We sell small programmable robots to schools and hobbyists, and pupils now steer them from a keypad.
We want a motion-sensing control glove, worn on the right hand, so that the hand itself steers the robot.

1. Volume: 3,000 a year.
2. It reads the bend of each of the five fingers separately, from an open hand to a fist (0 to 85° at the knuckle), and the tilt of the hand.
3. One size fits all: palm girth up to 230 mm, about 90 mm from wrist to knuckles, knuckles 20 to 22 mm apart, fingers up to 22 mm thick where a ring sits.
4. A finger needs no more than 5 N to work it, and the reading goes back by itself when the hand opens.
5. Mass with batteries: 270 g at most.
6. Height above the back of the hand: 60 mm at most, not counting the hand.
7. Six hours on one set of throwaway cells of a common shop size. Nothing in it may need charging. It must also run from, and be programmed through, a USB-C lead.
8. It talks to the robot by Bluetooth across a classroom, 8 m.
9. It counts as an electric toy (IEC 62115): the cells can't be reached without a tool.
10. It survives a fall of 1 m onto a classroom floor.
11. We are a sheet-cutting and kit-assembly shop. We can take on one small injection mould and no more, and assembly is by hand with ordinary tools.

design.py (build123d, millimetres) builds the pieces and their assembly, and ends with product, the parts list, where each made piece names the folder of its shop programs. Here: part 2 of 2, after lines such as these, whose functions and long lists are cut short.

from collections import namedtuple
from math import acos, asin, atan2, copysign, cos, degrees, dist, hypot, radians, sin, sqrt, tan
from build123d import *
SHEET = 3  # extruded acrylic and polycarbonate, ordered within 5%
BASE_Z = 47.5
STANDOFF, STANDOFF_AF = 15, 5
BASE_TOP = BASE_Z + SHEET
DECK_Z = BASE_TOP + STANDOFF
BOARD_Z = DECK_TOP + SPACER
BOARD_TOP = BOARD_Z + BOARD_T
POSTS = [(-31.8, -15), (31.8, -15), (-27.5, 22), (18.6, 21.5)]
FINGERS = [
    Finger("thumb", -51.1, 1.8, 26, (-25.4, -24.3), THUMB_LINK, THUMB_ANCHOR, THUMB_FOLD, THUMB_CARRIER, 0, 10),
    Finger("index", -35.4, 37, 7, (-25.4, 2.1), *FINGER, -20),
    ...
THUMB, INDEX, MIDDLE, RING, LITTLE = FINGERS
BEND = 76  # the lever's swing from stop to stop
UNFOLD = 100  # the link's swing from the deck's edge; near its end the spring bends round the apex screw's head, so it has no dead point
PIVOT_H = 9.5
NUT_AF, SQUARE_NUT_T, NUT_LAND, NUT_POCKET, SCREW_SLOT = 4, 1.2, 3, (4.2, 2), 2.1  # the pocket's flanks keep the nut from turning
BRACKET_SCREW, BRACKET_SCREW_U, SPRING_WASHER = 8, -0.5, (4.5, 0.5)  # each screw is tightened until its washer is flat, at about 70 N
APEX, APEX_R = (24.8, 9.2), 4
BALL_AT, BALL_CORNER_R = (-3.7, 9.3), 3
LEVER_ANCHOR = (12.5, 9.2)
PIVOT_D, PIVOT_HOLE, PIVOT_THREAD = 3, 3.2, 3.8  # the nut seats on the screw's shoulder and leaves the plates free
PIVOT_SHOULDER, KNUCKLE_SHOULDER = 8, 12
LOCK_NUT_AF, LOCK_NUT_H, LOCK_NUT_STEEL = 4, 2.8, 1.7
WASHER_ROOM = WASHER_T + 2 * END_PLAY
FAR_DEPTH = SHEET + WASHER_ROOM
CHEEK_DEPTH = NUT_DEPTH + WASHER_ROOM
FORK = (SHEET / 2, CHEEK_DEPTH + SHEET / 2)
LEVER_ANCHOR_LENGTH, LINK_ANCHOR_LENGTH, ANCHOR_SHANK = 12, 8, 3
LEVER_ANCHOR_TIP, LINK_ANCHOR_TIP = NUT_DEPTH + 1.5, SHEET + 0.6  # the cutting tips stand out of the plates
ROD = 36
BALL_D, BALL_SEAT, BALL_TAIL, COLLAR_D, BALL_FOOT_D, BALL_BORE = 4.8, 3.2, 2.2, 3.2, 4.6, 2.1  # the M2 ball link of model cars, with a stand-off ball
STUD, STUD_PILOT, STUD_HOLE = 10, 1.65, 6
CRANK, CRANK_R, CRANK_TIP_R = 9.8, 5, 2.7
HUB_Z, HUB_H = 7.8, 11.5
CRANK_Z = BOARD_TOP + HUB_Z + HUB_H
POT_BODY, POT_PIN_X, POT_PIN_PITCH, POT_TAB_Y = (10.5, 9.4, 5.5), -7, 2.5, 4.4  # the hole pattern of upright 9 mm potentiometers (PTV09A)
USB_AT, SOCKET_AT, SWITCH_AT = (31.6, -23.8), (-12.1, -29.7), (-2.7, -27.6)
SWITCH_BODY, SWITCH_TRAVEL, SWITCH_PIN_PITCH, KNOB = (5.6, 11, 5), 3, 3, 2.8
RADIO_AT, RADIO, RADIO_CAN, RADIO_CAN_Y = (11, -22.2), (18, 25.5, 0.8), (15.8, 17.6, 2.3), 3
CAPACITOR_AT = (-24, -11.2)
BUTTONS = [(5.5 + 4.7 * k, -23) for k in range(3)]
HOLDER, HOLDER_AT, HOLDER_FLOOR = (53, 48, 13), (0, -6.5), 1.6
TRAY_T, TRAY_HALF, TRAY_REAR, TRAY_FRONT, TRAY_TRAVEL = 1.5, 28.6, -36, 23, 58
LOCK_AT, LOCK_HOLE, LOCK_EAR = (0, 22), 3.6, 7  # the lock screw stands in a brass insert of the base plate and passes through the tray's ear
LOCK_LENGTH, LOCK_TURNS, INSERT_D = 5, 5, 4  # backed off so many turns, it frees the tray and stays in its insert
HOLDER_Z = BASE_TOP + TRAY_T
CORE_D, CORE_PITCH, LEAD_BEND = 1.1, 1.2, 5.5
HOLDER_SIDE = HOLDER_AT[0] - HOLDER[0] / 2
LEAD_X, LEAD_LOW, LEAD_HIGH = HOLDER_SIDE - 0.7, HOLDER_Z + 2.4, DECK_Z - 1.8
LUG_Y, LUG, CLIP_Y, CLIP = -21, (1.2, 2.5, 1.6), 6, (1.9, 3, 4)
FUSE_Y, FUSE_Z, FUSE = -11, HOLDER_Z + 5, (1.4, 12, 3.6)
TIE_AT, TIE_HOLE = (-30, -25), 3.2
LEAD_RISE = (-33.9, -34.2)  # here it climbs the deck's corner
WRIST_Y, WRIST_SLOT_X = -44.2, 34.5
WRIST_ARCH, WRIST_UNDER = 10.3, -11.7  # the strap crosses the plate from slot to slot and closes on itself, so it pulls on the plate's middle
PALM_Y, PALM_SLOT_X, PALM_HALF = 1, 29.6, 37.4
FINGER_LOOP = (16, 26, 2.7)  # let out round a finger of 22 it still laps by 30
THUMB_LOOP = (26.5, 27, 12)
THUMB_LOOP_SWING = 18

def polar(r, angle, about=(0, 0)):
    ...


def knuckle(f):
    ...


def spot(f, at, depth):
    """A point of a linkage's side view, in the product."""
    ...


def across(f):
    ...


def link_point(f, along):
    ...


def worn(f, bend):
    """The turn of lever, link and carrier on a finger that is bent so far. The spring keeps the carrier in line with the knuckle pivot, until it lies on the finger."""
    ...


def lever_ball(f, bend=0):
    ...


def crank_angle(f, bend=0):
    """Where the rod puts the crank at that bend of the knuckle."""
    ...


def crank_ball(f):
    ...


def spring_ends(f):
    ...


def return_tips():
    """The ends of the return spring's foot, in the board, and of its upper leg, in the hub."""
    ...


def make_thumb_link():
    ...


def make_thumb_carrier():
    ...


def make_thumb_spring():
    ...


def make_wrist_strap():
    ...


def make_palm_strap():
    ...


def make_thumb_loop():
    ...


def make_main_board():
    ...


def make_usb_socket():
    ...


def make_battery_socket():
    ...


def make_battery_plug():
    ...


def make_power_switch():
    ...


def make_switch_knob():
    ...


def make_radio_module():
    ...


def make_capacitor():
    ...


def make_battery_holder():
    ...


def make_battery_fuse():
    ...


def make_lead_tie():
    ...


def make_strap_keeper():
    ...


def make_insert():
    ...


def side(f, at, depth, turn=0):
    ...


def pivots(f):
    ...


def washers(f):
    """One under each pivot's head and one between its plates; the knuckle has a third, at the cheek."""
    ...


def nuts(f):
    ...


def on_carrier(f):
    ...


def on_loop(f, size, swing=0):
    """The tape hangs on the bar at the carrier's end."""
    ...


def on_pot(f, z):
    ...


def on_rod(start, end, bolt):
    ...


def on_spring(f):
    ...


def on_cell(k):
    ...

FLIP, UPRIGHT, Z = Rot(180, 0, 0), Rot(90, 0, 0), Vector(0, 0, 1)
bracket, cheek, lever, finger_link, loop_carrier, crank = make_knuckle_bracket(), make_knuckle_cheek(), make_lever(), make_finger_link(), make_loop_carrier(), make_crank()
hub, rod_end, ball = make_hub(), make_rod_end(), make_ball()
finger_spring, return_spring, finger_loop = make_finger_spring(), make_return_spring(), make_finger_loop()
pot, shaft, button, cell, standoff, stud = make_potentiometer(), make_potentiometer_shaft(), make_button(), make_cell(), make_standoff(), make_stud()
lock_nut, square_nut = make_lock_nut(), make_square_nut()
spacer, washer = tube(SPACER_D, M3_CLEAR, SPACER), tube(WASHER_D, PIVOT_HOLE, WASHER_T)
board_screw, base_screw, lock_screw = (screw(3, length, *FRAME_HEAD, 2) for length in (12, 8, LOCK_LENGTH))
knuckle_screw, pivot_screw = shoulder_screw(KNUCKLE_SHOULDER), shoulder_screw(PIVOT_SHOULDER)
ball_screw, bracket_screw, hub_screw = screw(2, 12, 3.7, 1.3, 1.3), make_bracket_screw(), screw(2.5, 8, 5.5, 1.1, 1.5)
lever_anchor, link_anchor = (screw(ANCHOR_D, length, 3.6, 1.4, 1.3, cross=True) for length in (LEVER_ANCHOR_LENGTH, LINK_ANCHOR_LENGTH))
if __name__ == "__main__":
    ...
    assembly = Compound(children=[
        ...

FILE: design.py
        Pos(*HOLDER_AT, HOLDER_Z) * make_battery_holder(),  # Battery holder-1
        *[on_cell(k) * cell for k in range(4)],  # Cell
        Pos(HOLDER_SIDE - FUSE[0] / 2, FUSE_Y, FUSE_Z) * make_battery_fuse(),  # Battery fuse-1
        Pos(*TIE_AT, DECK_Z) * make_lead_tie(),  # Lead tie-1
        Pos(*LOCK_AT, BASE_Z) * FLIP * make_insert(),  # Lock insert-1
        Pos(*LOCK_AT, BASE_Z) * FLIP * lock_screw,  # Lock screw-1
        Pos(0, 0, BOARD_Z) * make_main_board(),  # Main board-1
        *[Pos(*f.pot, BOARD_TOP) * pot for f in FINGERS],  # Potentiometer
        *[on_pot(f, BOARD_TOP) * shaft for f in FINGERS],  # Potentiometer shaft
        Pos(*USB_AT, BOARD_TOP) * make_usb_socket(),  # USB socket-1
        Pos(*RADIO_AT, BOARD_Z) * make_radio_module(),  # Radio module-1
        Pos(*CAPACITOR_AT, BOARD_TOP) * make_capacitor(),  # Capacitor-1
        Pos(*SOCKET_AT, BOARD_TOP) * make_battery_socket(),  # Battery socket-1
        Pos(*SOCKET_AT, BOARD_TOP) * make_battery_plug(),  # Battery plug-1
        Pos(*SWITCH_AT, BOARD_TOP) * make_power_switch(),  # Power switch-1
        Pos(*SWITCH_AT, BOARD_TOP) * Pos(0, SWITCH_TRAVEL / 2) * make_switch_knob(),  # Switch knob-1
        *[Pos(*p, BOARD_TOP) * button for p in BUTTONS],  # Button
        *[on_pot(f, BOARD_TOP) * return_spring for f in FINGERS],  # Return spring
        *[on_pot(f, BOARD_TOP + HUB_Z) * hub for f in FINGERS],  # Hub
        *[on_pot(f, CRANK_Z) * crank for f in FINGERS],  # Crank
        *[on_pot(f, CRANK_Z + SHEET) * hub_screw for f in FINGERS],  # Hub screw
        *[side(f, (BRACKET_SCREW_U, -PIVOT_H - SHEET), depth) * UPRIGHT * bracket_screw for f in FINGERS for depth in FORK],  # Bracket screw
        *[side(f, (BRACKET_SCREW_U, NUT_LAND - PIVOT_H), depth) * UPRIGHT * FLIP * square_nut for f in FINGERS for depth in FORK],  # Square nut
        *[knuckle(f) * bracket for f in FINGERS],  # Knuckle bracket
        *[side(f, (0, 0), CHEEK_DEPTH) * cheek for f in FINGERS],  # Knuckle cheek
        *[side(f, (0, 0), FAR_DEPTH) * lever for f in FINGERS],  # Lever
        side(THUMB, APEX, 0, THUMB.fold) * make_thumb_link(),  # Thumb link-1
        *[side(f, APEX, 0, f.fold) * finger_link for f in FINGERS[1:]],  # Finger link
        on_carrier(THUMB) * make_thumb_carrier(),  # Thumb carrier-1
        *[on_carrier(f) * loop_carrier for f in FINGERS[1:]],  # Loop carrier
        *[side(f, (0, 0), -WASHER_ROOM) * FLIP * knuckle_screw for f in FINGERS],  # Knuckle screw
        *[side(f, p, -WASHER_ROOM) * FLIP * pivot_screw for f in FINGERS for p in pivots(f)[1:]],  # Pivot screw
        *[place * washer for f in FINGERS for place in washers(f)],  # Pivot washer
        *[place * lock_nut for f in FINGERS for place in nuts(f)],  # Lock nut
        *[side(f, BALL_AT, FAR_DEPTH - BALL_SEAT - BALL_TAIL) * FLIP * ball_screw for f in FINGERS],  # Ball screw
        *[on_pot(f, CRANK_Z + SHEET) * Pos(CRANK, 0) * ball_screw for f in FINGERS],  # Crank screw
        *[side(f, BALL_AT, FAR_DEPTH - BALL_SEAT) * ball for f in FINGERS],  # Ball
        *[Pos(crank_ball(f)) * ball for f in FINGERS],  # Ball
        *[on_rod(lever_ball(f), crank_ball(f), across(f)) * rod_end for f in FINGERS],  # Rod end
        *[on_rod(crank_ball(f), lever_ball(f), Z) * rod_end for f in FINGERS],  # Rod end
        *[on_rod(crank_ball(f), lever_ball(f), Z) * Pos(ROD / 2, 0) * Rot(0, 90, 0) * stud for f in FINGERS],  # Stud
        *[side(f, LEVER_ANCHOR, LEVER_ANCHOR_TIP - LEVER_ANCHOR_LENGTH) * FLIP * lever_anchor for f in FINGERS],  # Lever spring screw
        *[side(f, link_point(f, f.anchor), LINK_ANCHOR_TIP - LINK_ANCHOR_LENGTH) * FLIP * link_anchor for f in FINGERS],  # Link spring screw
        on_spring(THUMB) * make_thumb_spring(),  # Thumb spring-1
        *[on_spring(f) * finger_spring for f in FINGERS[1:]],  # Finger spring
        on_loop(THUMB, THUMB_LOOP, THUMB_LOOP_SWING) * make_thumb_loop(),  # Thumb loop-1
        *[on_loop(f, FINGER_LOOP) * finger_loop for f in FINGERS[1:]],  # Finger loop
        Pos(0, WRIST_Y, BASE_TOP) * UPRIGHT * make_wrist_strap(),  # Wrist strap-1
        Pos(0, WRIST_Y, BASE_TOP + WRIST_UNDER) * make_strap_keeper(),  # Strap keeper-1
        Pos(0, PALM_Y, BASE_TOP) * UPRIGHT * make_palm_strap(),  # Palm strap-1
    ])

    def made(folder, material, finish, **more):
        return {"folder": folder, "material": material, "finish": finish, **more}

    def bought(name, material, finish, **more):
        return {"bought": name, "material": material, "finish": finish, **more}

    def thread(male, d, pitch, start, end):
        return [{"male": male, "d": d, "pitch": pitch, "from": [0, 0, start], "to": [0, 0, end]}]

    def steel_screw(name, d, pitch, length, plain=0, material="steel", finish="nickel"):
        return bought(name, material, finish, threads=thread(True, d, pitch, -plain, -length))

    def copies(piece, numbers):
        return [f"{piece}-{n}" for n in numbers]

    def put(names, way, travel):
        return {"put": [names] if isinstance(names, str) else names, "from": list(way), "travel": travel}

    def stack(first, others, way, travel):
        """The pieces are threaded one by one onto the first, a screw that is held by its head."""
        return [put(first, way, travel), *[put(other, way, travel) for other in others]]

    GLOSS, MATT, TAPE = "#0e0e10 plastic", "#1e1e21 plastic", "#232326 fabric"
    POT = "rotary potentiometer 9 mm upright, 10 kohm linear, 300 degrees, 5 mN m"
    SWITCH = "slide switch SPDT 30 V 1 A"
    BALL_LINK = "ball link M2, nylon rod end with 4.8 mm brass stand-off ball"
    BALL_SCREW = "button head socket screw M2 x 12"
    FOUR, FIVE = range(1, 5), range(1, 6)
    UNFOLD_FOR_BEND, FINGER_SWING, THUMB_SWING = 85, (-164, 123), (-150, 150)

    bodies = {"frame": ["Base plate-1"], "switch knob": ["Switch knob-1"], "lock screw": ["Lock screw-1"],
              "battery": ["Battery tray-1", "Battery holder-1", "Battery fuse-1", *copies("Cell", FOUR)]}
    joints = [{"name": "power", "type": "slide", "on": "frame", "moves": "switch knob", "at": [*SWITCH_AT, BOARD_TOP + SWITCH_BODY[2]], "axis": [0, -1, 0], "range": [0, SWITCH_TRAVEL]},  # on at 0
              {"name": "battery lock", "type": "screw", "on": "frame", "moves": "lock screw", "at": [*LOCK_AT, BASE_Z + SHEET / 2], "axis": [0, 0, -1], "pitch": 0.5,
               "range": [0, 360 * (LOCK_LENGTH + 0.5) / 0.5], "comes_out": True},
              {"name": "battery", "type": "slide", "on": "frame", "moves": "battery", "at": [*HOLDER_AT, BASE_TOP], "axis": [0, -1, 0], "range": [0, TRAY_TRAVEL],
               "after": {"battery lock": 360 * LOCK_TURNS}, "comes_out": True, "holds_by": ["Lock screw-1", "Battery tray-1"]}]
    joins = [[part, "Main board-1", "solder"] for part in ("Radio module-1", "Capacitor-1", "USB socket-1", "Battery socket-1", "Power switch-1", *copies("Button", (1, 2, 3)), *copies("Potentiometer", FIVE))]
    joins += [["Battery plug-1", "Battery socket-1", "press"], ["Strap keeper-1", "Wrist strap-1", "clamp"], ["Hand pad-1", "Base plate-1", "glue"], ["Battery holder-1", "Battery tray-1", "glue"]]
    joins += [["Battery fuse-1", "Battery holder-1", "glue"], ["Lead tie-1", "Deck-1", "snap"], ["Lock insert-1", "Base plate-1", "press"]]
    joins += [[cell_copy, "Battery holder-1", "snap"] for cell_copy in copies("Cell", FOUR)]
    stops, loops, springs, forks, linkages = [{"joint": "battery", "at": 0, "between": ["Battery tray-1", "Standoff-4"]}], [], [], {}, {}
    for k, f in enumerate(FINGERS, 1):
        own = lambda piece, group="Finger": f"Thumb {piece}-1" if f is THUMB else f"{group} {piece}-{k - 1}"
        each = lambda piece, count: copies(piece, range(count * (k - 1) + 1, count * k + 1))
        cheek_washer, *washer_pairs = each("Pivot washer", 7)
        knuckle_washers, apex_washers, tip_washers = washer_pairs[:2], washer_pairs[2:4], washer_pairs[4:]
        knuckle_nut, apex_nut, tip_nut, ball_nut, crank_nut = each("Lock nut", 5)
        apex_screw, tip_screw = each("Pivot screw", 2)
        name, x, apex = f.name, across(f), spot(f, APEX, SHEET / 2)
        bodies |= {
            f"{name} lever": [f"Lever-{k}", apex_screw, *apex_washers, apex_nut, f"Ball-{k}", f"Ball screw-{k}", ball_nut, f"Lever spring screw-{k}", own("spring")],
            f"{name} link": [own("link"), f"Link spring screw-{k}"],
            f"{name} carrier": [own("carrier", "Loop"), tip_screw, *tip_washers, tip_nut, own("loop")],
            f"{name} rod": [f"Rod end-{k}", f"Rod end-{k + 5}", f"Stud-{k}"],
            f"{name} crank": [f"Crank-{k}", f"Hub-{k}", f"Hub screw-{k}", f"Potentiometer shaft-{k}", f"Crank screw-{k}", crank_nut, f"Ball-{k + 5}"],
        }
        joints += [
            {"name": f"{name} knuckle", "type": "hinge", "on": "frame", "moves": f"{name} lever", "at": spot(f, (0, 0), FAR_DEPTH + SHEET / 2), "axis": -x, "range": [0, BEND],
             "after": {f"{name} apex": UNFOLD_FOR_BEND}, "holds_by": [f"Return spring-{k}", f"Hub-{k}"]},
            {"name": f"{name} apex", "type": "hinge", "on": f"{name} lever", "moves": f"{name} link", "at": apex, "axis": x, "range": [0, UNFOLD]},
            {"name": f"{name} tip", "type": "hinge", "on": f"{name} link", "moves": f"{name} carrier", "at": spot(f, pivots(f)[2], SHEET / 2), "axis": -x,
             "range": [end - f.curl for end in (THUMB_SWING if f is THUMB else FINGER_SWING)], "after": {f"{name} apex": UNFOLD}, "holds_by": "hand"},
            {"name": f"{name} sensor", "type": "hinge", "on": "frame", "moves": f"{name} crank", "at": [*f.pot, BOARD_TOP + POT_BODY[2] / 2], "axis": [0, 0, -1],
             "range": [0, round(crank_angle(f) - crank_angle(f, BEND), 1)], "after": {f"{name} apex": UNFOLD_FOR_BEND}},
            {"name": f"{name} ball", "type": "ball", "on": f"{name} lever", "moves": f"{name} rod", "at": lever_ball(f), "axis": x, "range": {"tilt": [-18, 18], "lean": [-18, 18], "turn": [-90, 90]}},
        ]
        loops.append({"between": [f"{name} rod", f"{name} crank"], "type": "ball", "at": crank_ball(f), "axis": [0, 0, 1]})
        stops += [{"joint": f"{name} knuckle", "at": end, "between": [f"Lever-{k}", "Deck-1"]} for end in (0, BEND)]
        stops.append({"joint": f"{name} apex", "at": 0, "between": [own("link"), "Deck-1"]})
        foot, leg = ((on_pot(f, BOARD_TOP) * Pos(*tip)).position for tip in return_tips())
        springs += [{"copy": own("spring"), "from": [f"{name} lever", spring_ends(f)[0]], "to": [f"{name} link", spring_ends(f)[1]]},
                    {"copy": f"Return spring-{k}", "from": ["frame", foot], "to": [f"{name} crank", leg]}]
        joins.append([f"Hub-{k}", f"Potentiometer shaft-{k}", "press"])

        rod_way = (crank_ball(f) - lever_ball(f)).normalized()
        forks[f] = [
            {"group": f"{name} knuckle", "steps": [*stack(f"Knuckle screw-{k}", [knuckle_washers[0], f"Knuckle bracket-{k}", knuckle_washers[1], f"Lever-{k}", cheek_washer, f"Knuckle cheek-{k}", knuckle_nut], x, 17),
                                                   put(f"Lever spring screw-{k}", -x, 6)]},
            put(f"@{name} knuckle", Z, 30),
            *[step for nut, bolt, way in zip(each("Square nut", 2), each("Bracket screw", 2), (-x, x)) for step in ({"put": [nut], "path": [way * 3.6, Z.cross(x) * 15]}, put(bolt, -Z, 9))],
        ]
        linkages[f] = [
            {"group": f"{name} rod", "steps": [*stack(f"Crank screw-{k}", [f"Crank-{k}", [f"Rod end-{k + 5}", f"Ball-{k + 5}"], crank_nut], -Z, 13),
                                               put(f"Stud-{k}", -rod_way, 8), put([f"Rod end-{k}", f"Ball-{k}"], -rod_way, 8)]},
            put(f"@{name} rod", Z, 25), put(f"Hub screw-{k}", Z, 10), put(ball_nut, Z, 10), put(f"Ball screw-{k}", -x, 13),
            {"group": f"{name} link", "steps": [*stack(tip_screw, [tip_washers[0], own("link"), tip_washers[1], own("carrier", "Loop"), tip_nut], x, 13), put(f"Link spring screw-{k}", -x, 5),
                                                {"group": f"{name} apex", "steps": stack(apex_screw, apex_washers[:1], x, 13)}, put(f"@{name} apex", -x, 13), put(apex_washers[1], x, 9)]},
            put(f"@{name} link", -x, 12) | {"turn": {"at": apex, "axis": x, "angle": 55}}, put(apex_nut, x, 4),
            put(own("spring"), (*polar(1, f.splay + 120), 0), 8), {"put": [own("loop")], "in_place": "threaded"},
        ]

    def core(start, way):
        # A core of the battery's lead, the inner (way 1) or the outer of the loop, to the plug, which is in its socket as in use
        shift, ahead, back = way * CORE_PITCH / 2, [0, 1, 0], [0, -1, 0]
        low, high, turn_y = LEAD_LOW + shift, LEAD_HIGH - shift, CLIP_Y + CLIP[1]
        x, y, z = SOCKET_AT[0] - way, SOCKET_AT[1] - 5.4, BOARD_TOP + 2.8
        return {"d": CORE_D, "finish": "black rubber", "through": [
            ["battery", start, ahead], ["battery", [LEAD_X, CLIP_Y - CLIP[1] / 2, low], ahead], ["battery", [LEAD_X, turn_y, low], ahead],
            ["battery", [LEAD_X, turn_y + (high - low) / 2, (low + high) / 2], [0, 0, 1]], ["battery", [LEAD_X, turn_y, high], back],
            ["frame", [LEAD_X, POSTS[0][1], high], back], *[["frame", [TIE_AT[0], TIE_AT[1] + edge, high], back] for edge in (1.5, -1.5)],
            ["frame", [LEAD_RISE[0] - 2 * shift, LEAD_RISE[1] + shift / 2, DECK_Z + 1], [-0.3, -0.6, 1]],
            ["frame", [SOCKET_AT[0] - LEAD_BEND, y - LEAD_BEND + way, z], [1, 0, 0]], ["frame", [x, y, z], ahead]]}

    lug_end = LUG_Y + LUG[1] / 2
    cables = [{"d": CORE_D, "finish": "black rubber", "through": [["battery", [LEAD_X, y, FUSE_Z], [0, 1, 0]] for y in (lug_end, FUSE_Y - FUSE[1] / 2)]},
              core([LEAD_X, FUSE_Y + FUSE[1] / 2, FUSE_Z], 1), core([LEAD_X, lug_end, LEAD_LOW - CORE_PITCH / 2], -1)]

    def grip(fingers, bend):
        """The linkages on fingers that are bent so far at the knuckle."""
        return {f"{f.name} {joint}": round(to, 1) for f in fingers for joint, to in zip(("knuckle", "apex", "tip"), worn(f, bend))}

    product = {
        "name": "Motion-sensing hand control glove",
        "yearly": 3000,
        "pieces": {
            "Base plate": made("base_plate", "acrylic", GLOSS),
            "Deck": made("deck", "acrylic", GLOSS),
            "Knuckle bracket": made("knuckle_bracket", "acrylic", GLOSS),
            "Knuckle cheek": made("knuckle_cheek", "acrylic", GLOSS),
            "Lever": made("lever", "polycarbonate", GLOSS),
            "Finger link": made("finger_link", "polycarbonate", GLOSS),
            "Thumb link": made("thumb_link", "polycarbonate", GLOSS),
            "Loop carrier": made("loop_carrier", "polycarbonate", GLOSS),
            "Thumb carrier": made("thumb_carrier", "polycarbonate", GLOSS),
            "Crank": made("crank", "acrylic", GLOSS),
            "Battery tray": made("battery_tray", "ABS", MATT),
            "Hand pad": made("hand_pad", "foam", TAPE),
            "Hub": made("hub", "ABS", MATT),
            "Finger spring": made("finger_spring", "stainless steel 304", "stainless steel"),
            "Thumb spring": made("thumb_spring", "stainless steel 304", "stainless steel"),  # both are of hard-drawn spring wire
            "Return spring": made("return_spring", "stainless spring steel 301", "stainless steel"),
            "Wrist strap": made("wrist_strap", "fabric", TAPE),
            "Palm strap": made("palm_strap", "fabric", TAPE),
            "Finger loop": made("finger_loop", "fabric", TAPE),
            "Thumb loop": made("thumb_loop", "fabric", TAPE),
            "Main board": made("main_board", "FR4", MATT),
            "Rod end": bought(BALL_LINK, "PA6", MATT),
            "Ball": bought(BALL_LINK, "brass", "brass"),
            "Potentiometer": bought(POT, "steel", "tin", grams=1.8),
            "Potentiometer shaft": bought(POT, "PA6", MATT, grams=0.4),
            "Radio module": bought("ESP32-WROOM-32E Wi-Fi and Bluetooth module 3.3 V", "FR4", "tin", grams=2.8),
            "Capacitor": bought("electrolytic capacitor 100 uF 16 V, 6.3 x 5.4", "aluminium", "aluminium", grams=0.3),
            "USB socket": bought("USB-C receptacle 16 pins 5 V 3 A", "stainless steel", "stainless steel", grams=0.8),
            "Battery socket": bought("JST PH socket S2B-PH-SM4-TB 2 A", "PA6", "#efe3c4 plastic", grams=0.4),
            "Battery plug": bought("JST PH plug PHR-2 2 A", "PA6", "#efe3c4 plastic", grams=0.1),
            "Power switch": bought(SWITCH, "steel", "nickel", grams=0.8),
            "Switch knob": bought(SWITCH, "PA6", MATT, grams=0.1),
            "Button": bought("tactile switch 6 x 3.5 x 2.5, 12 V 50 mA", "PA6", "#d8c3a0 plastic", grams=0.1),
            "Battery holder": bought("battery holder 4 x AAA 6 V with lead", "ABS", MATT, grams=12),
            "Battery fuse": bought("resettable strap fuse (PTC) 15 V 0.7 A, sleeved", "PET", MATT, grams=0.2),
            "Lead tie": bought("push-mount cable tie 2.5 for a 3.2 hole, strain relief", "PA6", MATT, grams=0.1),
            "Lock insert": {"bought": "INSERT M3x3"},
            "Lock screw": steel_screw("wafer head socket screw M3 x 5, A2, with nylon locking patch", 3, 0.5, LOCK_LENGTH, material="stainless steel", finish="stainless steel"),
            "Cell": {"bought": "CELL AAA", "grams": 11.5},
            "Strap keeper": bought("strap keeper, clip for 18 mm tape", "acetal (POM)", MATT, grams=1.3),
            "Standoff": bought("hexagonal spacer M3 x 15, tapped through", "brass", "brass", threads=thread(False, 3, 0.5, 0, STANDOFF)),
            "Board spacer": bought("nylon spacer 3.2 x 6 x 3", "PA6", "white plastic"),
            "Pivot washer": bought("nylon washer 3.2 x 5.5 x 0.8", "PA6", MATT),
            "Board screw": steel_screw("wafer head socket screw M3 x 12", 3, 0.5, 12),
            "Base screw": steel_screw("wafer head socket screw M3 x 8, A2", 3, 0.5, 8, material="stainless steel", finish="stainless steel"),
            "Lock nut": bought("nylon-insert lock nut DIN 985 M2, 2.8 high", "steel", "nickel", threads=thread(False, 2, 0.4, 0, LOCK_NUT_H)),
            "Square nut": bought("square nut DIN 562 M2", "steel", "blackened steel", threads=thread(False, 2, 0.4, 0, SQUARE_NUT_T)),
            "Knuckle screw": steel_screw("low head shoulder screw 3 x 12, M2", 2, 0.4, KNUCKLE_SHOULDER + PIVOT_THREAD, KNUCKLE_SHOULDER),
            "Pivot screw": steel_screw("low head shoulder screw 3 x 8, M2", 2, 0.4, PIVOT_SHOULDER + PIVOT_THREAD, PIVOT_SHOULDER),
            "Ball screw": steel_screw(BALL_SCREW, 2, 0.4, 12),
            "Crank screw": steel_screw(BALL_SCREW, 2, 0.4, 12),
            "Bracket screw": steel_screw("button head socket screw M2 x 8 with captive spring washer (SEMS)", 2, 0.4, BRACKET_SCREW - SPRING_WASHER[1]),
            "Hub screw": steel_screw("thread-forming wafer head screw 2.5 x 8", 2.5, -0.9, 8),
            "Lever spring screw": steel_screw("thread-cutting cross head screw 2 x 12, part threaded", 2, -0.7, LEVER_ANCHOR_LENGTH, ANCHOR_SHANK),
            "Link spring screw": steel_screw("thread-cutting cross head screw 2 x 8, part threaded", 2, -0.7, LINK_ANCHOR_LENGTH, ANCHOR_SHANK),
            "Stud": bought("threaded stud M2 x 10, forms its thread in nylon", "steel", "zinc steel", threads=thread(True, 2, -0.4, STUD / 2, -STUD / 2)),
        },
        "drives": [],  # the wearer moves every axis
        "bodies": bodies,
        "joins": joins,
        "joints": joints,
        "bends": [["Wrist strap-1", part] for part in bodies["battery"]],
        "stops": stops,
        "loops": loops,
        "springs": springs,
        # Rails: battery 6 V, 0.5 A at most, by the holder's fuse and its lead to J1, the board's fuse and the slide switch; USB 5 V, 0.5 A on J2; each through its diode to a step-down converter.
        # 3.3 V, 1 A at most and 130 mA mean: radio module, serial bridge, inertial sensor (I2C) and the five potentiometers, all soldered to the board. There is no motor and no stop button.
        "cables": cables,
        "order": [
            {"put": ["Main board-1"]}, put("Radio module-1", -Z, 10), put(["Capacitor-1", "USB socket-1", "Battery socket-1", *copies("Button", (1, 2, 3))], Z, 10), put(["Power switch-1", "Switch knob-1"], Z, 10),
            *[put([f"Potentiometer-{k}", f"Potentiometer shaft-{k}"], Z, 10) for k in FIVE], put(copies("Return spring", FIVE), Z, 20), put(copies("Hub", FIVE), Z, 10),
            put(copies("Board screw", FOUR), Z, 30), put(copies("Board spacer", FOUR), -Z, 12), put("Deck-1", -Z, 10), put(copies("Standoff", FOUR), -Z, 6),  # the screws pilot spacers and deck
            put("Lead tie-1", -Z, 8), {"group": "base", "steps": [{"put": ["Base plate-1"]}, put("Lock insert-1", -Z, 5)]},
            put("@base", -Z, 10), put(copies("Base screw", FOUR), -Z, 10), put("Hand pad-1", -Z, 10),
            *forks[THUMB], *[step for f in (LITTLE, RING, MIDDLE, INDEX) for step in forks[f] + linkages[f]], *linkages[THUMB],  # the thumb's fork stands under the index's rod
            {"group": "battery", "steps": [{"put": ["Battery tray-1"]}, put("Battery holder-1", Z, 10), put("Battery fuse-1", (-1, 0, 0), 5), put(copies("Cell", FOUR), Z, 15)]},
            put("@battery", (0, -1, 0), 90), put("Lock screw-1", -Z, 12), put("Battery plug-1", (0, -1, 0), 8),
            {"put": ["Palm strap-1"], "in_place": "threaded"}, {"put": ["Wrist strap-1"], "in_place": "threaded"}, {"put": ["Strap keeper-1"], "along": "Wrist strap-1"},
        ],

        "show": [
            {"move": grip(FINGERS, 0), "seconds": 0.6},
            *[{"move": grip([f], 70), "seconds": 0.5} for f in reversed(FINGERS)],
            {"move": grip((INDEX, MIDDLE), 0), "seconds": 0.8},
            {"move": grip(FINGERS, 88), "seconds": 1},
            {"move": grip(FINGERS, 0), "seconds": 1.1},
            {"move": {"power": SWITCH_TRAVEL}, "seconds": 0.4},
        ],
        "stands": False,
        "mounted": ["Base plate-1"],  # it is strapped to the back of a hand, not fixed to a bench
        "spec": {"grams": 240, "volts": 6, "watts": 0.8, "run_hours": 6, "use": "held, toy", "drop_mm": 1000,
                 "work": [{"drive": f"{f.name} knuckle", "by": "finger", "out": f"{f.name} sensor", "travel": BEND, "newtons": 5} for f in FINGERS]},
    }
